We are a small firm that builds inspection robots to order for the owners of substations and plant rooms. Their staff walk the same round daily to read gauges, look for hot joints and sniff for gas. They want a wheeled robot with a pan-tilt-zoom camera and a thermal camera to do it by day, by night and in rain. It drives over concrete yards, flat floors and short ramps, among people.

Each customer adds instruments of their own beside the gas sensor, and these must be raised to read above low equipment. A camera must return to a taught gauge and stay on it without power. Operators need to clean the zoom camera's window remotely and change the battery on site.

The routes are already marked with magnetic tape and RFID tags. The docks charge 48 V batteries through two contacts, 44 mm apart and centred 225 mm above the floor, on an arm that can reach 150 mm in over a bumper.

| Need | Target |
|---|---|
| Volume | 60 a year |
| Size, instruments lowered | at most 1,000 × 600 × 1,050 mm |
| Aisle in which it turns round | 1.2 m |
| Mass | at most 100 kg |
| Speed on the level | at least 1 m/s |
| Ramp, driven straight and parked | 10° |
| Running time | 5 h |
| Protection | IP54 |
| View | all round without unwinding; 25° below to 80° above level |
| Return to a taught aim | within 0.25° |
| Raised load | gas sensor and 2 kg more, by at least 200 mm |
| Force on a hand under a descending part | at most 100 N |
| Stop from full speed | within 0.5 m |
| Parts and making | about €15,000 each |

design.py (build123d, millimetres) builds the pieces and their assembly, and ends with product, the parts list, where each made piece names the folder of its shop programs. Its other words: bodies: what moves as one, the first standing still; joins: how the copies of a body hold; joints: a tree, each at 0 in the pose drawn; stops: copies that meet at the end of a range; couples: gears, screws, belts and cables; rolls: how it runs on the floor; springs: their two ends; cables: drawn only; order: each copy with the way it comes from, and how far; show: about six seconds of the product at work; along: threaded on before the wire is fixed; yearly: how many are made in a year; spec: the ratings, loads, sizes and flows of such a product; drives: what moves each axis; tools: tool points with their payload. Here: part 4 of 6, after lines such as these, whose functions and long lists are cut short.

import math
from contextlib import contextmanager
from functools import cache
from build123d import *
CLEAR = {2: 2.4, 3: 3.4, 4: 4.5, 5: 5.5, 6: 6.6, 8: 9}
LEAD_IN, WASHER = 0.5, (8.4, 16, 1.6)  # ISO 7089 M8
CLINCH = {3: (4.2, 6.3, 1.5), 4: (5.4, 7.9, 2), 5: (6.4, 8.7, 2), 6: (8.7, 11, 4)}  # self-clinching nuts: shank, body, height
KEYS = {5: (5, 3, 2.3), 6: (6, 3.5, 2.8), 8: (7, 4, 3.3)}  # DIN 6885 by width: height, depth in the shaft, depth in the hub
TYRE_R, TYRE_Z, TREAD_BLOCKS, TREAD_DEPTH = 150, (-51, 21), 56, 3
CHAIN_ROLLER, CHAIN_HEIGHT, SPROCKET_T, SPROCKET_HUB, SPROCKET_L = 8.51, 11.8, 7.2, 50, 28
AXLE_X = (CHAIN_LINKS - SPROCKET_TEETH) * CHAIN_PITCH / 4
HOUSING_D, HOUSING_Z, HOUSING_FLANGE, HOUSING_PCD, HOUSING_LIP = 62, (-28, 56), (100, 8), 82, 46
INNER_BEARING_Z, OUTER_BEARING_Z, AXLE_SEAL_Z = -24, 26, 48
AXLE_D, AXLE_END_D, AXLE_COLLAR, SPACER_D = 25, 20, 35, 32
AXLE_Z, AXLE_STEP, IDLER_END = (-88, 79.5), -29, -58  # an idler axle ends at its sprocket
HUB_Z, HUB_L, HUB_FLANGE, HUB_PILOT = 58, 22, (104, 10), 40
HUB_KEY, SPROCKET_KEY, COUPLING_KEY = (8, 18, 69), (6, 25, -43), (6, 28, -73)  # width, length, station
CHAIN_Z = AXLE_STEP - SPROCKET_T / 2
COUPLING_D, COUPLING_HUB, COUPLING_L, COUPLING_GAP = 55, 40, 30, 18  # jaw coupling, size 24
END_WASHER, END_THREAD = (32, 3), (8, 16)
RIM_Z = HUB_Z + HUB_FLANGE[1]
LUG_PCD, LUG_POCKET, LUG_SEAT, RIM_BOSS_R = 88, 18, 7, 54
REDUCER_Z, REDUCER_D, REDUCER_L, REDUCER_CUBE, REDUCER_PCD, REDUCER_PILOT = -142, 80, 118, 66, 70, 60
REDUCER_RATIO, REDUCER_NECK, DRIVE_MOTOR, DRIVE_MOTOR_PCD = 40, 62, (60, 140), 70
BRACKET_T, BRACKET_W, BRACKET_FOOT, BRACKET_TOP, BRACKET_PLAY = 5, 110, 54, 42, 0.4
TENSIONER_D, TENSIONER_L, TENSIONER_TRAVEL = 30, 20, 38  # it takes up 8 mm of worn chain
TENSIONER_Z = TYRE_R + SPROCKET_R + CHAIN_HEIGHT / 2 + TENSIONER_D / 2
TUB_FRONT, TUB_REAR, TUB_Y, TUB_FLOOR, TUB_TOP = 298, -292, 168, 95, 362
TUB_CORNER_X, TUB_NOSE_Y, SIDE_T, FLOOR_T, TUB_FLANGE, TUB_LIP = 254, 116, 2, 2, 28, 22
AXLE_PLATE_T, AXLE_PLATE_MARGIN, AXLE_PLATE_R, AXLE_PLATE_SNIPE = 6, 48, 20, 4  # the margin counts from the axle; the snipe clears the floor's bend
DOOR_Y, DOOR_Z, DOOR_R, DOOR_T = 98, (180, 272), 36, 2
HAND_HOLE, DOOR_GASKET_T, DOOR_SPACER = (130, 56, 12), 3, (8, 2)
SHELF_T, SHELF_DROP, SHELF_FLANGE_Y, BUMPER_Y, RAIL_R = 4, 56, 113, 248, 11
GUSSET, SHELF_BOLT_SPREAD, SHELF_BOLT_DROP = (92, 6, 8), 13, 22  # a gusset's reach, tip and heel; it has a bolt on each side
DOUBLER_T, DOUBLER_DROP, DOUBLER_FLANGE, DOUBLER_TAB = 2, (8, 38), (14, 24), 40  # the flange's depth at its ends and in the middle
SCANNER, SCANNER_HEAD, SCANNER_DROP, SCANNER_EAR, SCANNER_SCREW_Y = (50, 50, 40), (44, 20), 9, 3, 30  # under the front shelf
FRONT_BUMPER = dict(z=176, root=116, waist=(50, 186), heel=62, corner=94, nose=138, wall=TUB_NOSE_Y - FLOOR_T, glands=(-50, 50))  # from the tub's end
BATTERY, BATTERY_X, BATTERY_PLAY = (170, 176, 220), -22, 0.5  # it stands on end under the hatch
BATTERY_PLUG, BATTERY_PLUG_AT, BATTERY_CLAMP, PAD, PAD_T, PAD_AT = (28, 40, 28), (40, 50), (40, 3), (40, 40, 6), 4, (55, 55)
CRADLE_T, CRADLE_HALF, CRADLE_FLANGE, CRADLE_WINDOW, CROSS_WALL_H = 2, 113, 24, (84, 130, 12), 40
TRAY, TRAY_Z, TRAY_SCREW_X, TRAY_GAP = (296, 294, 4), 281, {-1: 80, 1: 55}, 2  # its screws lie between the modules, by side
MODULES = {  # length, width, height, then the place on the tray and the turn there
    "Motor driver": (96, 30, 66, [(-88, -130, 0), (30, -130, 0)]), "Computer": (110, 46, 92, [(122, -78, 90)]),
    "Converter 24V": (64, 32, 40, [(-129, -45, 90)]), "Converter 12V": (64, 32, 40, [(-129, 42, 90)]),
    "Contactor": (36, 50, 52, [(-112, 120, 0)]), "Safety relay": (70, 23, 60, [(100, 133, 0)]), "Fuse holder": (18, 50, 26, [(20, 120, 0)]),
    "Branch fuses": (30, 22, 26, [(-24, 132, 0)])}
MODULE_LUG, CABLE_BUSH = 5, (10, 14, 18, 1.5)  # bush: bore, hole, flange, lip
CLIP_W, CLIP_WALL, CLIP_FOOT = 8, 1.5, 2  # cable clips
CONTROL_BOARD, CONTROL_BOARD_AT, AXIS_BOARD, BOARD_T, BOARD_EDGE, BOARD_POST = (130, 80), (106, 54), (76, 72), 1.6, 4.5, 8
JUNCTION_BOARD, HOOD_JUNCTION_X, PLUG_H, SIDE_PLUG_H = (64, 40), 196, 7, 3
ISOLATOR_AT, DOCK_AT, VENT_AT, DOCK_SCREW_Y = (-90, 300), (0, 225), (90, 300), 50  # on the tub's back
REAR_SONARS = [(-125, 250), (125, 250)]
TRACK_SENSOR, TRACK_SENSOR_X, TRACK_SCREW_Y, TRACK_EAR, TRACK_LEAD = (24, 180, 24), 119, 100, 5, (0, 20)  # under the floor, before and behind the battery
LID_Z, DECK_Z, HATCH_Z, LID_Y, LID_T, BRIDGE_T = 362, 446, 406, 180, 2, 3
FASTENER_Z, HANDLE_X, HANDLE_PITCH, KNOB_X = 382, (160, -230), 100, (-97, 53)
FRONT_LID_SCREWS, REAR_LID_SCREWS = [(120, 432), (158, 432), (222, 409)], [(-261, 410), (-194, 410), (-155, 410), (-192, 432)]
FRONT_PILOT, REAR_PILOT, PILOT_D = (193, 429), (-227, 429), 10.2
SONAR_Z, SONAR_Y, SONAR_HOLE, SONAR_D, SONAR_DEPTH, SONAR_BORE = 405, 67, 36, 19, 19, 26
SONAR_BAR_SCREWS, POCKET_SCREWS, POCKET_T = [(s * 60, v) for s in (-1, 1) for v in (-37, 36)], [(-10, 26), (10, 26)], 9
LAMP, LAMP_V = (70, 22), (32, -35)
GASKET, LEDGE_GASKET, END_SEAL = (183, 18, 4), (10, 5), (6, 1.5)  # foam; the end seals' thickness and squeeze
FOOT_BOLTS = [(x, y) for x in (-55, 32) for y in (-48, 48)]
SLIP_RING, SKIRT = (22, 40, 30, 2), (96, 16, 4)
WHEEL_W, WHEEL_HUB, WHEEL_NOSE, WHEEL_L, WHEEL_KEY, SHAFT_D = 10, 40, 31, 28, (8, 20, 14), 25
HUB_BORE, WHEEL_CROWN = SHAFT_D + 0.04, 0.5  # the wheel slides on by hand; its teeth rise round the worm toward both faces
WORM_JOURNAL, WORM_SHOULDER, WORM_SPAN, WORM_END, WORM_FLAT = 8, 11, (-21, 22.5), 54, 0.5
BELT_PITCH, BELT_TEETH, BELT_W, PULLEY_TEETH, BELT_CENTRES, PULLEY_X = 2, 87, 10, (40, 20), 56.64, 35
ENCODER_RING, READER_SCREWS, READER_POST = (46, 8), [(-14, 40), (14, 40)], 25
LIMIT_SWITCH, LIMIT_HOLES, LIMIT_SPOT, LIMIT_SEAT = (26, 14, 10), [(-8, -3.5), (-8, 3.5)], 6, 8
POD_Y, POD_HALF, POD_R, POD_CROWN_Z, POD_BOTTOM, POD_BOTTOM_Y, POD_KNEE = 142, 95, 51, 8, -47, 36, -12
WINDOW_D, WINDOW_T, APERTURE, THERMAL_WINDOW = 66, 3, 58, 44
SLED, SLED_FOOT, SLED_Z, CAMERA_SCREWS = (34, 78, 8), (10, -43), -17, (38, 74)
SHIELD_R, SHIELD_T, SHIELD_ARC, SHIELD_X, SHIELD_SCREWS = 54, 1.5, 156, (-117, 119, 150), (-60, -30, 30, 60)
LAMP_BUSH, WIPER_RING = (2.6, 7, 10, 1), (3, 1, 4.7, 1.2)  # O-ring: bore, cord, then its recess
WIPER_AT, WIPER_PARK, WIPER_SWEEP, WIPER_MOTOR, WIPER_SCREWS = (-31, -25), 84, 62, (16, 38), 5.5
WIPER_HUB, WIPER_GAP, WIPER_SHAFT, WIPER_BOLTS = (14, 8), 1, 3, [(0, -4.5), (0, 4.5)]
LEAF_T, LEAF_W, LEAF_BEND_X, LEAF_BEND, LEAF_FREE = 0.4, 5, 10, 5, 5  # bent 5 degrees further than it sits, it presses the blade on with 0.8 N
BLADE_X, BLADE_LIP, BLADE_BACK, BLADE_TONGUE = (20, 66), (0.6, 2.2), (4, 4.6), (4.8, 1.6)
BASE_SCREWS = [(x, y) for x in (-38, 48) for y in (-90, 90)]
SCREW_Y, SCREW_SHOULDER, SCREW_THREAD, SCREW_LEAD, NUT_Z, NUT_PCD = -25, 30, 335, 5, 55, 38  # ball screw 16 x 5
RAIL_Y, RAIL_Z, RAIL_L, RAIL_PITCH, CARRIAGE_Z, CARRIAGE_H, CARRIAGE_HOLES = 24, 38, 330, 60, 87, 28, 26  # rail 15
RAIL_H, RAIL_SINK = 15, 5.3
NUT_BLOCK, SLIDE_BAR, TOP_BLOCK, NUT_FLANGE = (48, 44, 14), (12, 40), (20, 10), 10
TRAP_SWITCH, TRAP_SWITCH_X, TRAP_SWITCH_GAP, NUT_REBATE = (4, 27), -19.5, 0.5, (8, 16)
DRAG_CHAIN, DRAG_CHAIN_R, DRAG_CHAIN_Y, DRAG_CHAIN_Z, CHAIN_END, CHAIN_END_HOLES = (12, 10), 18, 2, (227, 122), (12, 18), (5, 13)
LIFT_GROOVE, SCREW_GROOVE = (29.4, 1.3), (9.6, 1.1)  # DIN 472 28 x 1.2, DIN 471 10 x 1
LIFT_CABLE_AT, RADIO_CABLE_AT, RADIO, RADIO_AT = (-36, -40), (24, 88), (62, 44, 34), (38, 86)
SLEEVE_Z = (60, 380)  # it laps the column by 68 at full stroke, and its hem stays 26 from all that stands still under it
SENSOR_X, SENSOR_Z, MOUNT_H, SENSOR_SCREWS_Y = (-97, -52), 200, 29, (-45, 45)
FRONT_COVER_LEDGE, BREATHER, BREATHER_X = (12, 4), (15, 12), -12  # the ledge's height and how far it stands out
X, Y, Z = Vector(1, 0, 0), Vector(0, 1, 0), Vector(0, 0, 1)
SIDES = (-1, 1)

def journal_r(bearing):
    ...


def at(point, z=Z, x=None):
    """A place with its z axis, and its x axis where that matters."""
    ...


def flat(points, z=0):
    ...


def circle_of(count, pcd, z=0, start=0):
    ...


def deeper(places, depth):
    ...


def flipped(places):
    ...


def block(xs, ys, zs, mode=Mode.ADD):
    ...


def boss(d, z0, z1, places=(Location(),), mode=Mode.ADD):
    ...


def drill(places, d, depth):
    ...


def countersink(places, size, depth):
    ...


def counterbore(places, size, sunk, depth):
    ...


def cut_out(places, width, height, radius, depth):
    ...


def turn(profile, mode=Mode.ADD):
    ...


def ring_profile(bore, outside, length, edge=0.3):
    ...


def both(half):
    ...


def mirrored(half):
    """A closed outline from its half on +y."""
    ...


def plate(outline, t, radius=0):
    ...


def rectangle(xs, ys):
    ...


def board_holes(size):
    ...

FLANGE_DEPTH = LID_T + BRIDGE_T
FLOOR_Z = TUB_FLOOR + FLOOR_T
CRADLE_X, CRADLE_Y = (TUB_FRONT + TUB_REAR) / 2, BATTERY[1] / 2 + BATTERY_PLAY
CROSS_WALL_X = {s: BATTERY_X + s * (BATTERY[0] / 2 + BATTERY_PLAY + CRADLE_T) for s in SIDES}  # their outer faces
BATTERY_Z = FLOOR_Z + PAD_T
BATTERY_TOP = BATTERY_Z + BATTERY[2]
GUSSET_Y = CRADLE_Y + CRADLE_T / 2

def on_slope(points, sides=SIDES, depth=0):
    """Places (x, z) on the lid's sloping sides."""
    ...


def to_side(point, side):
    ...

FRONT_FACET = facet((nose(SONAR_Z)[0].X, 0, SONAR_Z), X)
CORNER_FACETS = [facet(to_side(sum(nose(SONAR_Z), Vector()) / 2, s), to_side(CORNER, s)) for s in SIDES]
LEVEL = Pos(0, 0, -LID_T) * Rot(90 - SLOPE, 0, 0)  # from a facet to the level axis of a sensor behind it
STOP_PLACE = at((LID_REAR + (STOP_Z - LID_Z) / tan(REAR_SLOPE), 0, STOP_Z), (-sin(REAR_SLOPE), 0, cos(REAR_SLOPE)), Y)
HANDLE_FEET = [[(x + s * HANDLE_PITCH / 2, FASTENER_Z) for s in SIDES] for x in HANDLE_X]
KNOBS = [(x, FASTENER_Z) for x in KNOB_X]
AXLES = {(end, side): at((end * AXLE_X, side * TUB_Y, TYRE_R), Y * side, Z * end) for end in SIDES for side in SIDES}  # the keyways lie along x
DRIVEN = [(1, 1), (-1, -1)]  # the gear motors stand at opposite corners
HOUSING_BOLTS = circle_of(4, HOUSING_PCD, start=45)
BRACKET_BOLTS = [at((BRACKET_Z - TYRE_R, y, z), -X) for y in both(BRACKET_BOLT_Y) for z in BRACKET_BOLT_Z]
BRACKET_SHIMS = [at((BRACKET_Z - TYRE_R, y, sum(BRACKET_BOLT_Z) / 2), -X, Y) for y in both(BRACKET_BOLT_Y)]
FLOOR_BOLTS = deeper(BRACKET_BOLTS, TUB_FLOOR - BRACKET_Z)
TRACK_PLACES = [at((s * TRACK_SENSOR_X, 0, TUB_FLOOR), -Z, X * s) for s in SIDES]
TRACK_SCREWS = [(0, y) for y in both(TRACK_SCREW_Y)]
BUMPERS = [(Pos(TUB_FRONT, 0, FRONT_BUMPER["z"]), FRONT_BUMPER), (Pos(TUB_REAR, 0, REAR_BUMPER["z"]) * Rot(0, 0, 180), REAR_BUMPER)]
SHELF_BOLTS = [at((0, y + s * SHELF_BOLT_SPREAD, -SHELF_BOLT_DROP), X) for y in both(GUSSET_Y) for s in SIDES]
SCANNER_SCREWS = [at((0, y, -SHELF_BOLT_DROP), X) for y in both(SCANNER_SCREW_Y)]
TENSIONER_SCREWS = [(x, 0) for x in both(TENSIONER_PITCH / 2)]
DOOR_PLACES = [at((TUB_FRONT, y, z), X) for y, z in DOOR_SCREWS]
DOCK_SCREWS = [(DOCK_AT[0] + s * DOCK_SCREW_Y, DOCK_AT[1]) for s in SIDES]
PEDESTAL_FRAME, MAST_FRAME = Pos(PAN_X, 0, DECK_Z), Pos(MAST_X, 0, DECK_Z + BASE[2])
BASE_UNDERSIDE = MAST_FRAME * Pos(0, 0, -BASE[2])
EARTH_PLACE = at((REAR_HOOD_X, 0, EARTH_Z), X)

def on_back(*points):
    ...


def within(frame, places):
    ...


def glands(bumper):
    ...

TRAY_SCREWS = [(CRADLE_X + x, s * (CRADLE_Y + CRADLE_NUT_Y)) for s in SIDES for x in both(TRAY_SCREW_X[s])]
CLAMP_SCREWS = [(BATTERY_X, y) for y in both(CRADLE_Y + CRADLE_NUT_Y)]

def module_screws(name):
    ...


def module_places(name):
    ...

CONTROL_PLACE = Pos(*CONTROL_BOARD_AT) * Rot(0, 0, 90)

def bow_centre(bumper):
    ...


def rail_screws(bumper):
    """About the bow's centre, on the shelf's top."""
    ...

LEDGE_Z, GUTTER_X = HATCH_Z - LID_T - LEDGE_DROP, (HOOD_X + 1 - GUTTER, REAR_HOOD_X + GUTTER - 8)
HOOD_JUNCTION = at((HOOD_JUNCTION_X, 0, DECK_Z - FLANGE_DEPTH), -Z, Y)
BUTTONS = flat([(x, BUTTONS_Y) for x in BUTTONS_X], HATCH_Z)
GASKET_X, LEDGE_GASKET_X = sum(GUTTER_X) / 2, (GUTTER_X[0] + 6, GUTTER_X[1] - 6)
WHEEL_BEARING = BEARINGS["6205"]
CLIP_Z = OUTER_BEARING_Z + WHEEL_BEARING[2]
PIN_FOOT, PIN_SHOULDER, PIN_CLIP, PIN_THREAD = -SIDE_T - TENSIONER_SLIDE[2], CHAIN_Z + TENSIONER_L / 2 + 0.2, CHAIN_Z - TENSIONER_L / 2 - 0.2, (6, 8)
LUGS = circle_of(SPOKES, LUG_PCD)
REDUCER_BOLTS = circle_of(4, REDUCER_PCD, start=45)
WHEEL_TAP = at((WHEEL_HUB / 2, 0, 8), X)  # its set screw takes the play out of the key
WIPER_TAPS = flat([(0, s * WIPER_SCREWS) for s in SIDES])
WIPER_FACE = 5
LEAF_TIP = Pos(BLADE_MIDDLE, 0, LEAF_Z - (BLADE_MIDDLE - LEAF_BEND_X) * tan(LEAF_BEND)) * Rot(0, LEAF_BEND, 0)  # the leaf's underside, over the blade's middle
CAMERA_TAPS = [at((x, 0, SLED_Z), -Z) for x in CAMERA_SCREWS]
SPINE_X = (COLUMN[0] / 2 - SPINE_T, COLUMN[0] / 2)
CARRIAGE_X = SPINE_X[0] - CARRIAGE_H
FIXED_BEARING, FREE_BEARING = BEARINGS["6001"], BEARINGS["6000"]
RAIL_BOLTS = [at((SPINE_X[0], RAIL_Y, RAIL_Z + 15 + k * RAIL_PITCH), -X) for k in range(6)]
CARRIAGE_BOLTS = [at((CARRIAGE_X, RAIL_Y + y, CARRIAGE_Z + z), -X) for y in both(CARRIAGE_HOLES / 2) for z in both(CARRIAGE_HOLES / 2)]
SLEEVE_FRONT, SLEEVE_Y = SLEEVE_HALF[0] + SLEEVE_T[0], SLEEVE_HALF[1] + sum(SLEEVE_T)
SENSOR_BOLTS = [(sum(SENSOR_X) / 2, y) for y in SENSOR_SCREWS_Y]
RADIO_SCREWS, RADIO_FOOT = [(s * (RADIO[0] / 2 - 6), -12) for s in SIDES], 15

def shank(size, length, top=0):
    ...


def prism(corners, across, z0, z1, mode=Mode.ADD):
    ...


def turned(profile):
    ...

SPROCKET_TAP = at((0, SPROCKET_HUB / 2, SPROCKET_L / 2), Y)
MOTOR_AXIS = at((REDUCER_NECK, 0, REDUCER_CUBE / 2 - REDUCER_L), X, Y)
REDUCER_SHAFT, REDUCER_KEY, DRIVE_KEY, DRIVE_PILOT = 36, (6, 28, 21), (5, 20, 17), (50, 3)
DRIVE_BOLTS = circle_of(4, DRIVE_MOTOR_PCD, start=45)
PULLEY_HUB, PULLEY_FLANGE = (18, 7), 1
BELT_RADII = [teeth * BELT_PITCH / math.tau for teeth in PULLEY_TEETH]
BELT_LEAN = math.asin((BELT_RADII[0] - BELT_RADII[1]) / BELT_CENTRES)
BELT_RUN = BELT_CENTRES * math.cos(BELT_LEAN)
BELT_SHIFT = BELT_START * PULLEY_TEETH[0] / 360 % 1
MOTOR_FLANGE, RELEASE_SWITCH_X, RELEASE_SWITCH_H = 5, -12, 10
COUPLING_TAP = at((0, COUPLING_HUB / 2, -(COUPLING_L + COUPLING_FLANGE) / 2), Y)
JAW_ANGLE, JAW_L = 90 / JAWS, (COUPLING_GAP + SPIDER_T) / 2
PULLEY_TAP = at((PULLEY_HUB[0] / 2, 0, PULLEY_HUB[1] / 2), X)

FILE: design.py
@cache
def make_pulley(teeth, bore):
    """The large one has no outer flange, so that the belt slides on."""
    tip = teeth * BELT_PITCH / math.tau - 0.254
    faces = (PULLEY_HUB[1] + PULLEY_FLANGE, PULLEY_HUB[1] + PULLEY_FLANGE + BELT_W + 1)
    with BuildPart() as pulley:
        with BuildSketch(Plane.XY.offset(faces[0])):
            Circle(tip)
            with PolarLocations(tip, teeth):
                Polygon((0.3, 0.72), (-0.75, 0.48), (-0.75, -0.48), (0.3, -0.72), align=None, mode=Mode.SUBTRACT)
        extrude(amount=faces[1] - faces[0])
        boss(2 * tip + 4, 0, PULLEY_FLANGE, [Pos(0, 0, z) for z in (PULLEY_HUB[1], faces[1])[:1 + (teeth == min(PULLEY_TEETH))]])
        boss(PULLEY_HUB[0], 0, PULLEY_HUB[1])
        boss(bore, 0, faces[1] + PULLEY_FLANGE, mode=Mode.SUBTRACT)
        drill([PULLEY_TAP], 3, PULLEY_HUB[0] / 2)
    return pulley.part


def on_belt(s, h):
    """The point s along the belt from where it leaves the large pulley, and h outside its pitch line."""
    s %= BELT_TEETH * BELT_PITCH
    angle = math.pi / 2 - BELT_LEAN
    for k in (0, 1):
        radius, wrap = BELT_RADII[1 - k], math.pi + 2 * BELT_LEAN * (2 * k - 1)
        if s < BELT_RUN:
            return Vector(k * BELT_CENTRES, 0) + Vector(BELT_RADII[k] + h, -s).rotate(Axis.Z, math.degrees(angle))
        s -= BELT_RUN
        if s < radius * wrap or k:
            return Vector((1 - k) * BELT_CENTRES, 0) + Vector(radius + h, 0).rotate(Axis.Z, math.degrees(angle - s / radius))
        s, angle = s - radius * wrap, angle - wrap


@cache
def make_belt():
    tooth = ((-0.62, -0.254), (-0.36, -0.95), (0.36, -0.95), (0.62, -0.254))
    inside = Wire.make_polygon([on_belt((k + BELT_SHIFT) * BELT_PITCH + u, h) for k in range(BELT_TEETH) for u, h in tooth])
    leave, meet = on_belt(0, 0.38), on_belt(BELT_RUN, 0.38)
    with BuildPart() as belt:
        with BuildLine() as back:
            Line(leave, meet)
            ThreePointArc(meet, (BELT_CENTRES + BELT_RADII[1] + 0.38, 0), to_side(meet, -1))
            Line(to_side(meet, -1), to_side(leave, -1))
            ThreePointArc(to_side(leave, -1), (-BELT_RADII[0] - 0.38, 0), leave)
        extrude(Face(back.wire(), [inside]), amount=BELT_W, dir=Z)
    return belt.part


@cache
def make_ball_screw():
    """z = 0 is the shoulder on the fixed bearings."""
    fixed, free, clip = journal_r(FIXED_BEARING), journal_r(FREE_BEARING), SCREW_THREAD + FREE_BEARING[2]
    with BuildPart() as screw:
        turn([(0, -51), (5, -51, LEAD_IN), (5, -36), (fixed, -36, LEAD_IN), (fixed, 0), (8, 0), (8, SCREW_THREAD), (free, SCREW_THREAD), (free, clip + 3, LEAD_IN), (0, clip + 3)])
        turn(rectangle((SCREW_GROOVE[0] / 2, 6), (clip, clip + SCREW_GROOVE[1])), Mode.SUBTRACT)
        block((5 - WORM_FLAT, 6), both(6), (-51, -39), Mode.SUBTRACT)
    return screw.part


@cache
def make_ball_nut():
    with BuildPart() as nut:
        turn([(8.1, 0), (24, 0, LEAD_IN), (24, NUT_FLANGE), (14, NUT_FLANGE), (14, 50, LEAD_IN), (8.1, 50)])
        block(both(24), both(20), (0, 50), Mode.INTERSECT)
        drill(circle_of(4, NUT_PCD, NUT_FLANGE, 45), CLEAR[5], NUT_FLANGE)
    return nut.part


def rail_section(play=0):
    half = [(7.5, 0), (7.5, 6.5), (6, 8), (6, 10.5), (7.5, 12), (7.5, RAIL_H + play)]
    return [(SPINE_X[0] - h, RAIL_Y + y) for h, y in mirrored([(h, y + play) for y, h in half])]


@cache
def make_rail():
    with BuildPart() as rail:
        with BuildSketch(Plane.XY.offset(RAIL_Z)):
            Polygon(*rail_section(), align=None)
        extrude(amount=RAIL_L, dir=Z)
        counterbore(deeper(RAIL_BOLTS, -RAIL_H), 4, RAIL_SINK, RAIL_H)
    return rail.part


@cache
def make_carriage():
    with BuildPart() as carriage:
        block((CARRIAGE_X, SPINE_X[0] - 4.3), (RAIL_Y - 17, RAIL_Y + 17), (CARRIAGE_Z - 30.5, CARRIAGE_Z + 30.5))
        with BuildSketch():
            Polygon(*rail_section(0.05), align=None)
        extrude(amount=RAIL_L, dir=Z, mode=Mode.SUBTRACT)
        drill(CARRIAGE_BOLTS, 4, 5)
    return carriage.part


@cache
def make_wiper_motor():
    with BuildPart() as motor:
        boss(WIPER_MOTOR[0], -WIPER_MOTOR[1], 0)
        drill([Location()], 3.1, 8)
        drill(WIPER_TAPS, 2, 4)
    return motor.part


@cache
def make_wiper_shaft():
    with BuildPart() as shaft:
        boss(WIPER_SHAFT, -7.5, WIPER_FACE + 6)
        block((-2, -1), both(2), (WIPER_FACE + 1, WIPER_FACE + 6), Mode.SUBTRACT)
    return shaft.part


@cache
def make_wiper_blade():
    """A thin lip under a stiff back. It rocks on a saddle, whose barbed tongue is pulled through the arm; z = 0 is the window's face."""
    length, width = BLADE_TONGUE
    with BuildPart() as blade:
        block(BLADE_X, both(BLADE_LIP[0] / 2), (0, BLADE_LIP[1]))
        block(BLADE_X, both(BLADE_BACK[0] / 2), (BLADE_LIP[1], BLADE_BACK[1]))
        with BuildSketch(Plane(LEAF_TIP * at((0, 0, 0), X, Y))):
            half = [(-2, BLADE_BACK[0] / 2 - 0.5), (0, BLADE_BACK[0] / 2 - 0.5), (0, width / 2), (LEAF_T, width / 2), (LEAF_T, width / 2 + 0.5), (LEAF_T + 1.5, width / 2 - 0.3)]
            Polygon(*[(y, z) for z, y in mirrored(half)], align=None)
        extrude(amount=length / 2, both=True)
    return blade.part


# ======== Bought electrical parts and fittings ========
DOCK, DOCK_STRIP = (120, 44, 14), (32, 30, 2)
CAMERA, CAMERA_X = (48, 54), (20, 84)
LED_LAMP, LED_LAMP_X, LED_LAMP_FOOT = (48, 95), (-10, 100), 4
SHIELD_TOP = POD_CROWN_Z + SHIELD_R + SHIELD_T
READER, HANDLE_FOOT = (36, 12, 3), 5
SENSOR_H = SLEEVE_Z[1] - MOUNT_H - SENSOR_Z


@cache
def make_battery():
    """One plug on its top, drawn mated, carries the power, charging and CAN contacts."""
    (length, width, height), (x, y) = BATTERY_PLUG, BATTERY_PLUG_AT
    with BuildPart() as battery:
        plate(rectangle(both(BATTERY[0] / 2), both(BATTERY[1] / 2)), BATTERY[2], 6)
        block((x - length / 2, x + length / 2), (y - width / 2, y + width / 2), (BATTERY[2], BATTERY[2] + height))
        block(both(BATTERY[0] / 2 - 20), both(12.5), (BATTERY[2], BATTERY[2] + 2))  # lifting strap, laid flat
    return battery.part


@cache
def make_module(name):
    length, width, height, _ = MODULES[name]
    with BuildPart() as module:
        plate(rectangle(both(length / 2 + 2 * MODULE_LUG - 0.5), both(MODULE_LUG)), 3, 3)
        plate(rectangle(both(length / 2), both(width / 2)), height, 2)
        drill(flat(module_screws(name), 3), CLEAR[3], 3)
        if length > 80:
            for k in range(-3, 4):
                block((k * 12 - 3.5, k * 12 + 3.5), both(width / 2), (height - 8, height), Mode.SUBTRACT)  # cooling ribs
    return module.part


@cache
def make_stop_button():
    return turned([(0, -40), (10, -40), (10, -14), (11, -14), (11, 0), (14.75, 0), (14.75, 8), (8, 8), (8, 13), (20, 13), (20, 24, 5), (0, 26)])


@cache
def make_push_button():
    return turned([(0, -36), (10, -36), (10, -14), (11, -14), (11, 0), (14.5, 0), (14.5, 4, 1.5), (11, 4), (11, 3), (0, 3)])


@cache
def make_isolator():
    """It is fitted from inside; z = 0 is the outside of the wall."""
    with BuildPart() as switch:
        turn([(0, -44), (22, -44, 2), (22, -FLOOR_T), (11, -FLOOR_T), (11, 9), (0, 9)])
        block(both(3), both(9), (9, 26))
    return switch.part


@cache
def make_pilot_lamp():
    return turned([(0, -16), (4, -16), (4, -10), (5, -10), (5, 0), (6.5, 0), (6.5, 2, 0.8), (4, 2), (2.5, 3.5), (0, 4)])


@cache
def make_vent():
    with BuildPart() as vent:
        prism(6, 17, 0, 3.5)
        turn([(0, 8), (8, 8, 1.5), (8, 0), (6, 0), (6, -8), (0, -8)])
        boss(7, -8, 6, mode=Mode.SUBTRACT)
    return vent.part


@cache
def make_breather():
    d, height = BREATHER
    with BuildPart() as breather:
        prism(6, 8, 0, 4)
        turn([(0, height), (d / 2, height, 2), (d / 2, 4), (2.5, 4), *shank(5, 4)])
    return breather.part


@cache
def make_gland():
    with BuildPart() as gland:
        prism(6, 15, 0, 3.5)
        turn([(0, 22), (6, 22), (8.3, 16), (8.3, 5.5), (6, 5.5), (6, -8), (0, -8)])
        drill([Pos(0, 0, 22)], 4.1, 30)
    return gland.part


@cache
def make_blanking_plug():
    with BuildPart() as plug:
        turn([(0, 3), (6.5, 3, 1), (6.5, 0), *shank(6, 4)])
        prism(6, 3, 0.5, 3, Mode.SUBTRACT)
    return plug.part


def dock_studs():
    """The contacts' headed studs, held in the block."""
    stud = turned([(0, DOCK[2]), (3, DOCK[2]), (3, 6), (6, 6), (6, 3), (0, 3)])
    return [Pos(x, y) * stud for x in both(22) for y in both(8)]


@cache
def make_dock_block():
    studs = dock_studs()
    with BuildPart() as dock:
        plate(rectangle(both(DOCK[0] / 2), both(DOCK[1] / 2)), DOCK[2], 5)
        drill(flat([(y, 0) for y in both(DOCK_SCREW_Y)], DOCK[2]), CLEAR[4], DOCK[2])
        add(studs, mode=Mode.SUBTRACT)
    return dock.part


@cache
def make_dock_contacts():
    studs = dock_studs()
    with BuildPart() as contacts:
        with BuildSketch(Plane.XY.offset(DOCK[2])):
            with GridLocations(44, 0, 2, 1):
                RectangleRounded(*DOCK_STRIP[:2], 3)
        extrude(amount=DOCK_STRIP[2])
        add(studs)
    return contacts.part


@cache
def make_cable_bush(size, length, blind=False):
    """z = 0 is the underside of its flange. The shank is drawn free, 0.4 over its hole."""
    bore, shank_d, flange, lip = size[0] * (not blind), size[1] + 0.4, *size[2:]
    return turned([(bore / 2, lip), (flange / 2, lip, 0.5), (flange / 2, 0), (shank_d / 2, 0), (shank_d / 2, -length, 0.5), (bore / 2, -length)])


@cache
def make_sonar():
    """It is bedded in sealant in a 19 mm hole."""
    return turned([(0, -16), (SONAR_D / 2 - 0.05, -16, 1), (SONAR_D / 2 - 0.05, 0), (12.5, 0), (12.5, 3, 1.2), (7.75, 3), (7.75, -4), (0, -4)])


@cache
def make_sonar_face():
    return turned([(0, -4), (7.75, -4), (7.75, 3), (0, 3)])


@cache
def make_track_sensor():
    """It follows the magnetic tape of the route and reads the tags at the inspection points and the dock; z = 0 lies on the tub's floor."""
    width, length, height = TRACK_SENSOR
    with BuildPart() as sensor:
        plate(rectangle(both(width / 2), both(TRACK_SCREW_Y + 8)), TRACK_EAR, 4)
        plate(rectangle(both(width / 2), both(length / 2)), height, 4)
        drill(flat(TRACK_SCREWS, TRACK_EAR), CLEAR[4], TRACK_EAR)
        boss(CABLE_BUSH[2], 0, 5, [Pos(*TRACK_LEAD)], Mode.SUBTRACT)
    return sensor.part


@cache
def make_scanner():
    """Drawn on the shelf's flange. Its head hangs below the gussets and sweeps the way ahead, 117 above the ground."""
    (length, width, height), (d, drop) = SCANNER, SCANNER_HEAD
    with BuildPart() as scanner:
        block((SHELF_T, SHELF_T + length), both(width / 2), (-SCANNER_DROP - height, -SCANNER_DROP))
        fillet(scanner.edges().filter_by(Axis.Z).group_by(Axis.X)[-1], 8)
        boss(d, -drop, 0, [Pos(SHELF_T + length / 2, 0, -SCANNER_DROP - height)])
        block((SHELF_T, SHELF_T + SCANNER_EAR), both(SCANNER_SCREW_Y + 5), (-SHELF_BOLT_DROP - 6, 6 - SHELF_BOLT_DROP))
        drill(deeper(SCANNER_SCREWS, -SHELF_T - SCANNER_EAR), CLEAR[4], SCANNER_EAR)
    return scanner.part


@cache
def make_trap_switch():
    return turned(rectangle((0, TRAP_SWITCH[0] / 2), (0, TRAP_SWITCH[1])))


@cache
def make_chain_end():
    """End link of the drag chain, with the tab that it is screwed on by; the links between the two ends are drawn among the cables"""
    (width, height), (link, tab) = DRAG_CHAIN, CHAIN_END
    with BuildPart() as end:
        block((-link, 0), both(height / 2), (0, width))
        block((0, tab), both(height / 2), (0, CLIP_FOOT))
        block((-link, 0), both(height / 2 - 1.5), (CLIP_FOOT + 1, width - 1.5), Mode.SUBTRACT)
        drill(flat([(x, 0) for x in CHAIN_END_HOLES], CLIP_FOOT), CLEAR[3], CLIP_FOOT)
    return end.part


@cache
def make_line_plug(size):
    """Keyed plug and socket, drawn mated: each pod's leads part just inside its rear cap, and the slip ring's on the head's floor."""
    length, width, height = size
    with BuildPart() as pair:
        block(both(length / 2), both(width / 2), (0, height))
        block((-length / 2, 0), both(2), (height, height + 2))  # latch
    return pair.part


@cache
def make_lamp_panel():
    """z = 0 is the outside of the hood."""
    with BuildPart() as lamp:
        with BuildSketch(Plane.XY.offset(-LID_T)):
            RectangleRounded(LAMP[0] + 14, LAMP[1], 2)
        extrude(amount=-4)
        with BuildSketch(Plane.XY.offset(-LID_T)):
            RectangleRounded(*LAMP, 2)
        extrude(amount=LID_T + 1)
    return lamp.part


@cache
def make_handle():
    half = HANDLE_PITCH / 2
    with BuildPart() as handle:
        with BuildSketch(Plane.XZ):
            with BuildLine():
                ThreePointArc((8 - half, HANDLE_FOOT), (0, 30), (half - 8, HANDLE_FOOT))
                Polyline((half - 8, HANDLE_FOOT), (half - 8, 0), (half - 13, 0))
                ThreePointArc((half - 13, 0), (0, 24), (13 - half, 0))
                Polyline((13 - half, 0), (8 - half, 0), (8 - half, HANDLE_FOOT))
            make_face()
        extrude(amount=8, both=True)
        for s in SIDES:
            block((s * (half - 8), s * half), both(8), (0, HANDLE_FOOT))
        boss(16, 0, HANDLE_FOOT, flat([(x, 0) for x in both(half)]))
        countersink(flat([(x, 0) for x in both(half)], HANDLE_FOOT), 6, HANDLE_FOOT)
    return handle.part


@cache
def make_star_knob():
    with BuildPart() as knob:
        with BuildSketch(Plane.XY.offset(10)) as star:
            Circle(16)
            with PolarLocations(18.5, 7):
                Circle(5.5, mode=Mode.SUBTRACT)
            fillet(star.vertices(), 2)
        extrude(amount=11)
        turn([(0, 10), (8, 10), (6, 0), *shank(6, 12)])
    return knob.part


@cache
def make_encoder_ring():
    return turned(ring_profile(HUB_BORE, *ENCODER_RING))


@cache
def make_encoder_reader():
    """z = 0 lies on its posts."""
    width, depth, t = READER
    y = READER_SCREWS[0][1]
    with BuildPart() as reader:
        plate(rectangle(both(width / 2), (y - depth / 2, y + depth / 2)), t, 2)
        block(both(8), (ENCODER_RING[0] / 2 + 0.8, y + depth / 2), (0, 11))
        drill(flat(READER_SCREWS, t), CLEAR[3], t)
    return reader.part


@cache
def make_limit_switch():
    length, width, height = LIMIT_SWITCH
    with BuildPart() as switch:
        plate(rectangle(both(length / 2), both(width / 2)), height, 1)
        counterbore(flat(LIMIT_HOLES, height), 3, height - LIMIT_SEAT, height)
    return switch.part


@cache
def make_slip_ring():
    """z = 0 is the top of its flange."""
    d, length, flange, t = SLIP_RING
    return turned([(0, 0), (flange / 2, 0), (flange / 2, -t), (d / 2, -t), (d / 2, -length), (4.1, -length), (4.1, 3 - length), (8.1, 3 - length), (8.1, -4), (0, -4)])


@cache
def make_slip_ring_hub():
    return turned([(0, -4.05), (8, -4.05), (8, 3.05 - SLIP_RING[1]), (4, 3.05 - SLIP_RING[1]), (4, -SLIP_RING[1] - 3), (0, -SLIP_RING[1] - 3)])


@cache
def make_dryer():
    return turned([(0, 32), (14, 32, 2), (14, 0, 1), *shank(10, 9)])


def camera(lens):
    with BuildPart() as block_camera:
        block(CAMERA_X, both(CAMERA[0] / 2), (SLED_Z, SLED_Z + CAMERA[1]))
        chamfer(block_camera.edges().filter_by(Axis.X), 4)
        boss(lens, 0, 27, [at((CAMERA_X[1], 0, POD_CROWN_Z), X)])
        drill([at((CAMERA_X[1] + 27, 0, POD_CROWN_Z), X)], lens - 8, 3)
        drill(CAMERA_TAPS, 3, 5)
    return block_camera.part


@cache
def make_zoom_camera():
    return camera(46)


@cache
def make_thermal_camera():
    return camera(40)


@cache
def make_window(d):
    return turned(rectangle((0, d / 2), (0, WINDOW_T)))


@cache
def make_led_lamp():
    """Its foot lies along the top of the sunshield."""
    d, height = LED_LAMP
    with BuildPart() as lamp:
        boss(d, *LED_LAMP_X, [at((0, 0, height), X)])
        fillet(lamp.edges().filter_by(GeomType.CIRCLE), 3)
        drill([at((LED_LAMP_X[1], 0, height), X)], d - 10, 3)
        block((SHIELD_SCREWS[0] - 8, LED_LAMP_X[0] + 28), both(7), (SHIELD_TOP, SHIELD_TOP + LED_LAMP_FOOT))
        block((LED_LAMP_X[0] + 4, SHIELD_SCREWS[2] + 8), both(7), (SHIELD_TOP, height))
        drill(flat([(x, 0) for x in SHIELD_SCREWS[:2]], SHIELD_TOP + LED_LAMP_FOOT), CLEAR[4], LED_LAMP_FOOT)
        boss(LAMP_BUSH[2] + 0.5, SHIELD_TOP, SHIELD_TOP + 2, mode=Mode.SUBTRACT)  # its cable leaves here
    return lamp.part


@cache
def make_radio():
    with BuildPart() as radio:
        plate(rectangle(both(RADIO[0] / 2), both(RADIO[1] / 2)), RADIO[2], 4)
        chamfer(radio.edges().group_by(Axis.Z)[-1], 1.5)
        counterbore(flat(RADIO_SCREWS, RADIO[2]), 4, RADIO[2] - RADIO_FOOT, RADIO[2])
    return radio.part


@cache
def make_gas_sensor():
    """z = 0 is its top; the air comes in through the slots in its back."""
    with BuildPart() as sensor:
        with BuildSketch():
            with Locations((sum(SENSOR_X) / 2, 0)):
                RectangleRounded(SENSOR_X[1] - SENSOR_X[0], 2 * SLEEVE_Y, 4)
        extrude(amount=-SENSOR_H)
        drill(flat(SENSOR_BOLTS), 5, 12)
        cut_out([at((SENSOR_X[0], 0, 25 + 10 * k - SENSOR_H), -X, Y) for k in range(4)], 60, 4, 1.5, 3)
    return sensor.part


@cache
def make_probe():
    """Temperature and humidity probe in its clip, on the sensor's side."""
    with BuildPart() as probe:
        boss(3, -SENSOR_H + 4, -22, [Pos(0, -3.5)])
        block(both(2.5), (-6, 0), (-84, -70))
    return probe.part


# ======== Places, joins and order of assembly ========
# Clinch nuts are pressed into their sheets on a press before these are coated; the order lists them where they are first needed
# The seams and reliefs that bending leaves in tub, hoods, bridges, wings and pedestal shell are welded shut and dressed before coating; they are drawn open
# Flat outside joints (hoods on bridges, bumpers, glands, axle housings, track sensors, pedestal, skirt, pod hubs, base plate, foot block, mast covers, dock) lie in non-setting sealant,
# and the outside bushes are filled with it round their cables; it isn't drawn
# Every machine screw without a locking nut goes in with medium thread locker, which also seals its hole; it isn't drawn
PLACES, BODIES, JOINS, STEPS = {}, {"chassis": []}, [], [[]]
JOINTS, COUPLES, DRIVES, WHEELS, SPRINGS = [], [], [], [], []
HOME, OVER, INTO_TUB = Location(), Rot(180, 0, 0), TUB_TOP


def numbers(vector):
    return [round(v, 4) + 0 for v in vector]


def spot(frame, *point):
    return (frame * Pos(*point)).position if point else frame.position


def heading(frame, way=Z):
    return spot(frame, *way) - frame.position


def put(name, places, body="chassis"):
    """Enters copies of a piece and gives their names."""
    known = PLACES.setdefault(name, [])
    copies = [f"{name}-{len(known) + k + 1}" for k in range(len(places))]
    known += places
    BODIES.setdefault(body, []).extend(copies)
    return copies


def step(copies, way=None, travel=0, lowered=0, **more):
    """Pieces that are lowered into a case first make two moves."""
    if lowered:
        more["path"] = [numbers(Vector(way) * travel), [0, 0, lowered]]
    elif travel:
        more.update({"from": numbers(way), "travel": travel})
    STEPS[-1].append({"put": copies, **more})


def fit(name, place, way=Z, travel=0, body="chassis", lowered=0, **joins):
    """One piece in a step of its own; it comes from 'way' in its own axes."""
    copy, = put(name, [place], body)
    step([copy], heading(place, way), travel, lowered)
    JOINS.extend([copy, other, how] for how, other in joins.items())
    return copy


def fasten(name, places, body="chassis", travel=0, lowered=0):
    """Screws, nuts and the like go in along their own z; those that point one way share a step."""
    copies, ways = put(name, places, body), {}
    for copy, place in zip(copies, places):
        ways.setdefault(tuple(numbers(heading(place))), []).append(copy)
    for way, alike in ways.items():
        step(alike, way, travel or float(name.split("x")[-1]) + 2, lowered)
    return copies


@contextmanager
def aside(name):
    """What is fitted inside this block is built on the bench first."""
    STEPS.append([])
    yield
    STEPS[0].append({"group": name, "steps": STEPS.pop()})


def bearing(name, place, way, travel, shaft_body, housing):
    """Both rings go in together; the outer one is pressed into its housing, a (body, copy)."""
    inner, outer = put(f"Bearing {name} inner ring", [place], shaft_body) + put(f"Bearing {name} outer ring", [place], housing[0])
    step([inner, outer], heading(place, way), travel)
    if housing[1]:
        JOINS.append([outer, housing[1], "press"])
    return inner, outer


def key_in(frame, d, key, body):
    width, length, station = key
    return fit(f"Key {width}x{length}", frame * at((d / 2 - KEYS[width][1], 0, station), X, Z), Z, 10, body)


def in_panel(name, places, nut, t):
    fasten(name, places, travel=45)
    fasten(nut, flipped(deeper(places, t)), travel=40)


def clinch(size, places, t, sheet, body="chassis"):
    """Nuts pressed into the far side of a sheet."""
    JOINS.extend([nut, sheet, "press"] for nut in fasten(f"Clinch nut M{size}", flipped(deeper(places, t)), body, 8))

def mount_board(name, size, frame, body="chassis"):
    fasten("Standoff M3x8", within(frame, flat(board_holes(size))), body)
    fit(name, frame * Pos(0, 0, BOARD_POST), Z, 15, body)
    fasten("Button screw M3x6", within(frame, flat(board_holes(size), BOARD_POST + BOARD_T)), body)


def fit_limit_switches(places, body):
    fasten("Limit switch", places, body, 15)
    fasten("Button screw M3x12", [frame * p for frame in places for p in flat(LIMIT_HOLES, LIMIT_SEAT)], body)


def fit_clips(d, places, body):
    fasten(f"Cable clip {d}", places, body, 10)
    fasten("Button screw M3x6", deeper(places, -CLIP_FOOT), body)


def hinge(name, on, frame, way=Z, **more):
    JOINTS.append({"name": name, "type": "hinge", "on": on, "moves": name, "at": numbers(frame.position), "axis": numbers(heading(frame, way)), **more})


def wheel_name(end, side):
    return f"{'front' if end > 0 else 'rear'} {'left' if side > 0 else 'right'} wheel"


def assemble_tub():
    floor = fit("Tub floor", HOME)
    beds, doublers = {}, []
    for end, name in zip(SIDES, ("Rear drive bed", "Drive bed")):
        cross = fit("Cross wall", at((CROSS_WALL_X[end], 0, FLOOR_Z), X * -end, Z), X, INTO_TUB, weld=floor)
        beds[end] = fit(name, Rot(0, 0, 90 - 90 * end), Z, INTO_TUB, weld=floor)
        JOINS.append([beds[end], cross, "weld"])
    for (frame, _), end in zip(BUMPERS, ("Front", "Rear")):
        doublers.append(fit(f"{end} doubler", frame, Z, INTO_TUB, weld=floor))
    clinch(4, within(BUMPERS[0][0], SCANNER_SCREWS), FLOOR_T + DOUBLER_T, doublers[0])
    for side, name in zip(SIDES, ("Right side", "Left side")):
        with aside(name):
            wall = fit(name, HOME, weld=floor)
            clinch(6, on_slope(HANDLE_FEET[0] + HANDLE_FEET[1] + KNOBS, [side], FLANGE_DEPTH), SIDE_T, wall)
            middle = side * (TUB_Y - SIDE_T - AXLE_PLATE_T / 2)
            plates = [fit(kind, at((end * AXLE_X, middle + end * AXLE_PLATE_T / 2, TYRE_R), Y * -end, X * end), Z * end * side, 20, weld=wall)
                      for end, kind in zip(SIDES, ("Rear axle plate", "Axle plate"))]
        with aside(f"{name} cradle"):
            cradle = fit("Cradle wall", Pos(CRADLE_X, 0) * Rot(0, 0, 90 - 90 * side) * Pos(0, CRADLE_Y, FLOOR_Z), weld=floor)
            for size, screws in ((4, TRAY_SCREWS), (5, CLAMP_SCREWS)):
                clinch(size, flat([p for p in screws if p[1] * side > 0], TRAY_Z), CRADLE_T, cradle)
        JOINS.extend([cradle, other, "weld"] for other in (beds[side], "Cross wall-1", "Cross wall-2", *doublers))
        JOINS.extend([copy, floor, "weld"] for copy in plates)
        JOINS.append([plates[0], doublers[1], "weld"])
        step([f"@{name} cradle"], Y * side, 100)
        step([f"@{name}"], Y * side, 80)
    clinch(4, DOOR_PLACES + on_back(*DOCK_SCREWS) + [frame * p for frame in TRACK_PLACES for p in flat(TRACK_SCREWS)], FLOOR_T, floor)
    for (frame, bumper), end in zip(BUMPERS, ("Front", "Rear")):
        with aside(f"{end} bumper"):
            shelf = fit(f"{end} shelf", frame)
            for y in both(GUSSET_Y):
                fit("Shelf gusset", frame * at((0, y + SHELF_T / 2, 0), -Y, X), -Y, SHELF_DROP, weld=shelf)
        step([f"@{end} bumper"], heading(frame, X), 40)
        fasten("Washer M8", within(frame, deeper(SHELF_BOLTS, -SHELF_T)), travel=10)
        fasten("Cap screw M8x20", within(frame, deeper(SHELF_BOLTS, -SHELF_T - WASHER[2])))
        fasten("Nyloc nut M8", within(frame, flipped(deeper(SHELF_BOLTS, FLOOR_T + DOUBLER_T))), travel=DOUBLER_FLANGE[1], lowered=INTO_TUB)
        in_panel("Cable gland", within(frame, glands(bumper)), "Panel nut M12", FLOOR_T + DOUBLER_T)
        if bumper is FRONT_BUMPER:
            fit("Scanner", frame, -Z, 80)
            fasten("Button screw M4x16", within(frame, deeper(SCANNER_SCREWS, -SHELF_T - SCANNER_EAR)))
        bow = frame * bow_centre(bumper)
        rail = fit(f"{end} edge rail", bow, -Z, 20)
        fasten("Button screw M3x12", within(bow, rail_screws(bumper)))
        JOINS.append([fit(f"{end} safety edge", bow, X, 40, glue=rail), shelf, "glue"])
    fit("Isolator", on_back(ISOLATOR_AT)[0], -Z, 32)
    fasten("Panel nut M22", on_back(ISOLATOR_AT), travel=30)
    in_panel("Vent", on_back(VENT_AT), "Panel nut M12", FLOOR_T)
    dock = on_back(DOCK_AT)[0]
    step(put("Dock block", [dock]) + put("Dock contacts", [dock]), -X, 20)
    fasten("Button screw M4x20", deeper(on_back(*DOCK_SCREWS), -DOCK[2]))
    for place in on_back(*REAR_SONARS):
        fit_sonar(place, floor)
    for place in TRACK_PLACES:
        fit("Cable bush", place * Pos(*TRACK_LEAD, -FLOOR_T) * OVER, Z, 10, press=floor)
        fit("Track sensor", place, Z, 10)
        fasten("Button screw M4x12", within(place, flat(TRACK_SCREWS, TRACK_EAR)))


def assemble_axle(end, side):
    frame, body = AXLES[end, side], wheel_name(end, side)
    station = lambda z: frame * Pos(0, 0, z)
    with aside(f"{body} axle"):
        axle = fit("Axle" if (end, side) in DRIVEN else "Idler axle", frame, body=body)
        rings = [bearing("6205", station(OUTER_BEARING_Z), -Z, 130, body, ("chassis", None))]
        fit("Bearing spacer", station(INNER_BEARING_Z + WHEEL_BEARING[2]), -Z, 115, body)
        rings += [bearing("6205", station(INNER_BEARING_Z), -Z, 80, body, ("chassis", None))]
        fit("Shaft circlip 25", station(INNER_BEARING_Z - 1.2), -Z, 60, body)
        housing = fit("Bearing housing", frame, -Z, 140)
        JOINS.extend([inner, axle, "press"] for inner, _ in rings)
        fit("Bore circlip 52", station(CLIP_Z), Z, 45)
        fit("Axle seal", station(AXLE_SEAL_Z + 7) * OVER, -Z, 40, press=housing)
        key_in(frame, AXLE_END_D, SPROCKET_KEY, body)
        key_in(frame, AXLE_D, HUB_KEY, body)
        if (end, side) in DRIVEN:
            key_in(frame, AXLE_END_D, COUPLING_KEY, body)
    step([f"@{body} axle"], Y * side, 90)
    fasten("Cap screw M6x16", within(station(HOUSING_FLANGE[1]), HOUSING_BOLTS))
    fit("Hub", station(HUB_Z), Z, 30, body)
    fit("End washer", station(HUB_Z + HUB_L), Z, 10, body)
    fasten("Button screw M8x16", [station(HUB_Z + HUB_L + END_WASHER[1])], body)
    sprocket = fit("Sprocket", station(CHAIN_Z) * OVER, Z, 62, body, INTO_TUB)
    fasten("Set screw M6x12", deeper([station(CHAIN_Z) * OVER * SPROCKET_TAP], (SPROCKET_HUB - AXLE_END_D) / 2 - 12), body, 24, INTO_TUB)
    hinge(body, "chassis", frame, Z * side)
    return sprocket


def assemble_drive(end, side, frame):
    body, rotor_body = wheel_name(end, side), f"{'left' if side > 0 else 'right'} motor"
    station = lambda z: AXLES[end, side] * Pos(0, 0, z)
    flange = frame * MOTOR_AXIS * OVER
    with aside(rotor_body):
        motor = put("Drive stator", [flange]) + put("Drive rotor", [flange], rotor_body)
        step(motor)
        key_in(flange, 14, DRIVE_KEY, rotor_body)
    with aside(f"{rotor_body} unit"):
        parts = put("Reducer input", [frame * MOTOR_AXIS], rotor_body) + put("Reducer shaft", [station(REDUCER_Z)], body)
        step(put("Reducer", [frame]) + parts)
        step([f"@{rotor_body}"], Z, 35)
        fasten("Cap screw M5x16", within(frame * MOTOR_AXIS, deeper(DRIVE_BOLTS, -MOTOR_FLANGE)))
        fit("Drive bracket", frame, Z, 45)
        fasten("Cap screw M6x16", within(frame, deeper(REDUCER_BOLTS, -BRACKET_T)))
        key_in(station(REDUCER_Z), AXLE_END_D, REDUCER_KEY, body)
        fit("Coupling", station(REDUCER_Z + REDUCER_SHAFT), Z, 35, body)
        fasten("Set screw M6x10", [station(REDUCER_Z + REDUCER_SHAFT) * COUPLING_TAP], body)
        fit("Coupling spider", station(AXLE_Z[0] - COUPLING_GAP / 2), Z, 20, body)
    fit("Coupling", station(AXLE_Z[0]) * OVER, Z, COUPLING_L + 2, body, INTO_TUB)
    fasten("Set screw M6x10", [station(AXLE_Z[0]) * OVER * COUPLING_TAP], body, 20, INTO_TUB)
    step(put("Bracket shim", within(frame, BRACKET_SHIMS)), Z, 10)
    step([f"@{rotor_body} unit"], Y * -side, JAW_L + 1, INTO_TUB)
    fasten("Button screw M8x25", within(frame, FLOOR_BOLTS))
    fasten("Nyloc nut M8", within(frame, flipped(deeper(BRACKET_BOLTS, BRACKET_T))), travel=INTO_TUB)
    hinge(rotor_body, "chassis", frame * MOTOR_AXIS)
    COUPLES.append({"follows": rotor_body, "drive": body, "ratio": REDUCER_RATIO, "between": parts, "unit": True})
    DRIVES.append({"joint": body, "by": motor, "rated": 43, "peak": 120, "speed": 450, "brake": True})


def assemble_side(driven, side):
    sprockets = {end: assemble_axle(end, side) for end in SIDES}
    chain = put("Chain", [at((AXLE_X, side * (TUB_Y + CHAIN_Z), TYRE_R), Y, -X)])
    step(chain, in_place="wound")
    COUPLES.append({"follows": wheel_name(-driven, side), "drive": wheel_name(driven, side), "between": [sprockets[-driven], sprockets[driven]], "belt": chain[0]})
    frame, name = at((0, side * TUB_Y, TENSIONER_Z), Y * side, Z), f"{'left' if side > 0 else 'right'} tensioner"
    station = lambda z: frame * Pos(0, 0, z)
    with aside(name):
        fit("Tensioner slide", station(PIN_FOOT))
        fit("Tensioner pin", frame, -Z, 10)
        fasten("Countersunk screw M6x12", [station(-SIDE_T)])
        fit("Tensioner", station(CHAIN_Z - TENSIONER_L / 2), -Z, 26)
        fit("Shaft circlip 10", station(PIN_CLIP - SCREW_GROOVE[1]), -Z, 5)
    step([f"@{name}"], path=[[0, 0, 90], [0, -30 * side, 0], [0, 0, INTO_TUB]])
    fasten("Button screw M6x8", within(frame, flat(TENSIONER_SCREWS)))


def assemble_wheel(end, side):
    frame, body = AXLES[end, side] * Pos(0, 0, RIM_Z), wheel_name(end, side)
    with aside(body):
        rim = fit("Rim", frame, body=body)
        WHEELS.append([body, fit("Tyre", frame, -Z, 70, body, glue=rim)])
    step([f"@{body}"], Y * side, 80)
    fasten("Cap screw M8x16", within(frame, deeper(LUGS, -LUG_SEAT)), body)
    fit("Centre cap", frame, Z, 15, body, press=rim)


TRAY_TOP = Pos(0, 0, TRAY_Z + TRAY[2])


def assemble_electrics():
    for place in flat([(BATTERY_X + x, y) for x in both(PAD_AT[0]) for y in both(PAD_AT[1])], FLOOR_Z):
        fit("Battery pad", place, Z, 300, glue="Tub floor-1")
    with aside("tray"):
        fit("Tray", Pos(0, 0, TRAY_Z))
        for name in MODULES:
            fasten(name, within(TRAY_TOP, module_places(name)), travel=70)
            fasten("Button screw M3x6", [frame * p for frame in within(TRAY_TOP, module_places(name)) for p in flat(module_screws(name), 3)])
        mount_board("Control board", CONTROL_BOARD, TRAY_TOP * CONTROL_PLACE)
    step(["@tray"], Z, 130)
    fasten("Countersunk screw M4x10", within(TRAY_TOP, flat(TRAY_SCREWS)))
    door = at((TUB_FRONT, 0, 0), X, Y)
    fit("Door gasket", door, Z, 10, glue="Tub floor-1")
    fasten("Door spacer", DOOR_PLACES, travel=10)
    fit("Door", door * Pos(0, 0, DOOR_SPACER[1]), Z, 15)
    fasten("Button screw M4x10", deeper(DOOR_PLACES, -DOOR_SPACER[1] - DOOR_T))


def assemble_battery():
    """It goes in and out through the hatch, with hoods, tray and wiring in place; for a change the head is turned forward."""
    fit("Battery", Pos(BATTERY_X, 0, BATTERY_Z), Z, DECK_Z - BATTERY_Z)
    pads = fasten("Battery pad", flat([(BATTERY_X, y) for y in both(PAD_AT[1])], BATTERY_TOP), travel=DECK_Z - BATTERY_TOP)  # laid sticky side up, they stay on the clamp
    clamp = fit("Battery clamp", HOME, Z, DECK_Z - TRAY_Z)
    JOINS.extend([pad, clamp, "glue"] for pad in pads)
    fasten("Cap screw M5x12", within(TRAY_TOP, flat(CLAMP_SCREWS, BATTERY_CLAMP[1])))


def fit_sonar(place, holder):
    parts = put("Sonar", [place]) + put("Sonar face", [place])
    step(parts, heading(place), 45)
    JOINS.append([parts[0], holder, "glue"])


SONAR_SEAT = LEVEL * Pos(0, 0, -SONAR_DEPTH)
HOOD_SONARS = [FRONT_FACET * Pos(u, 0) * SONAR_SEAT for u in (-SONAR_Y, 0, SONAR_Y)] + [frame * SONAR_SEAT for frame in CORNER_FACETS]
LAMP_PLACES = within(FRONT_FACET, flat([(0, v) for v in LAMP_V]))
HOOD_BOARD = HOOD_JUNCTION * Pos(0, 0, CLINCH[3][2])


def assemble_lid():
    with aside("front hood"):
        hood = fit("Front hood", HOME)
        for place in LAMP_PLACES:
            fit("Lamp panel", place, -Z, 10, glue=hood)
        holders = [fit("Sonar bar", FRONT_FACET, -Z, 20)] * 3 + [fit("Sonar pocket", frame, -Z, 5) for frame in CORNER_FACETS]
        fasten("Tapping screw 2.9x9.5", within(FRONT_FACET, flat(SONAR_BAR_SCREWS)) + [frame * p for frame in CORNER_FACETS for p in flat(POCKET_SCREWS)])
        for place, holder in zip(HOOD_SONARS, holders):
            fit_sonar(place, holder)
        bridge = fit("Front bridge", HOME, -Z, 90)
        clinch(6, within(PEDESTAL_FRAME, flat(FOOT_BOLTS)), FLANGE_DEPTH, bridge)
        clinch(4, on_slope(FRONT_LID_SCREWS), FLANGE_DEPTH, bridge)
        fasten("Button screw M4x8", on_slope(FRONT_LID_SCREWS))
        in_panel("Pilot lamp", on_slope([FRONT_PILOT]), "Panel nut M10", LID_T)
        clinch(3, flipped(within(HOOD_JUNCTION, flat(board_holes(JUNCTION_BOARD), -BRIDGE_T))), BRIDGE_T, bridge)
        mount_board("Junction board", JUNCTION_BOARD, HOOD_BOARD)
    with aside("rear hood"):
        fit("Rear hood", HOME)
        bridge = fit("Rear bridge", HOME, -Z, 90)
        clinch(6, within(BASE_UNDERSIDE, flat(BASE_SCREWS)), FLANGE_DEPTH, bridge)
        for name, place in (("Mast bush", LIFT_CABLE_AT), ("Long cable bush", RADIO_CABLE_AT)):
            fit(name, BASE_UNDERSIDE * Pos(*place, -FLANGE_DEPTH) * OVER, Z, 20, press=bridge)
        clinch(4, on_slope(REAR_LID_SCREWS, depth=LID_T) + [EARTH_PLACE], BRIDGE_T, bridge)
        fasten("Button screw M4x8", on_slope(REAR_LID_SCREWS) + [EARTH_PLACE])
        in_panel("Pilot lamp", on_slope([REAR_PILOT]), "Panel nut M10", LID_T)
        in_panel("Stop button", [STOP_PLACE], "Panel nut M22", LID_T)
    for name in ("Nose seal", "Tail seal"):
        fit(name, Pos(0, 0, TUB_TOP), Z, 40, glue="Tub floor-1")
    for end, x, feet in zip(("front", "rear"), HANDLE_X, HANDLE_FEET):
        step([f"@{end} hood"], Z, 90)
        fasten("Handle", on_slope([(x, FASTENER_Z)]), travel=10)
        fasten("Countersunk screw M6x16", on_slope(feet, depth=-HANDLE_FOOT))
    for side, wall in zip(SIDES, ("Right side-1", "Left side-1")):
        fit("Hatch gasket", on_slope([(GASKET_X, FASTENER_Z)], [side], FLANGE_DEPTH)[0], Z, 10, glue=wall)
    for x, bridge in zip(LEDGE_GASKET_X, ("Front bridge-1", "Rear bridge-1")):
        fit("Ledge gasket", at((x + LEDGE_GASKET[0] / 2, 0, LEDGE_Z), -X, Z), X, 50, glue=bridge)


def assemble_hatch():
    with aside("hatch"):
        fit("Hatch", HOME)
        in_panel("Push button", BUTTONS, "Panel nut M22", LID_T)
    step(["@hatch"], Z, 60)
    fasten("Star knob", on_slope(KNOBS), travel=15)


def lock_wheel(place, body):
    height, sunk, _ = KEYS[WHEEL_KEY[0]]
    fasten("Set screw M4x5", deeper([place * WHEEL_TAP], (WHEEL_HUB - SHAFT_D) / 2 + sunk - height - 5), body)
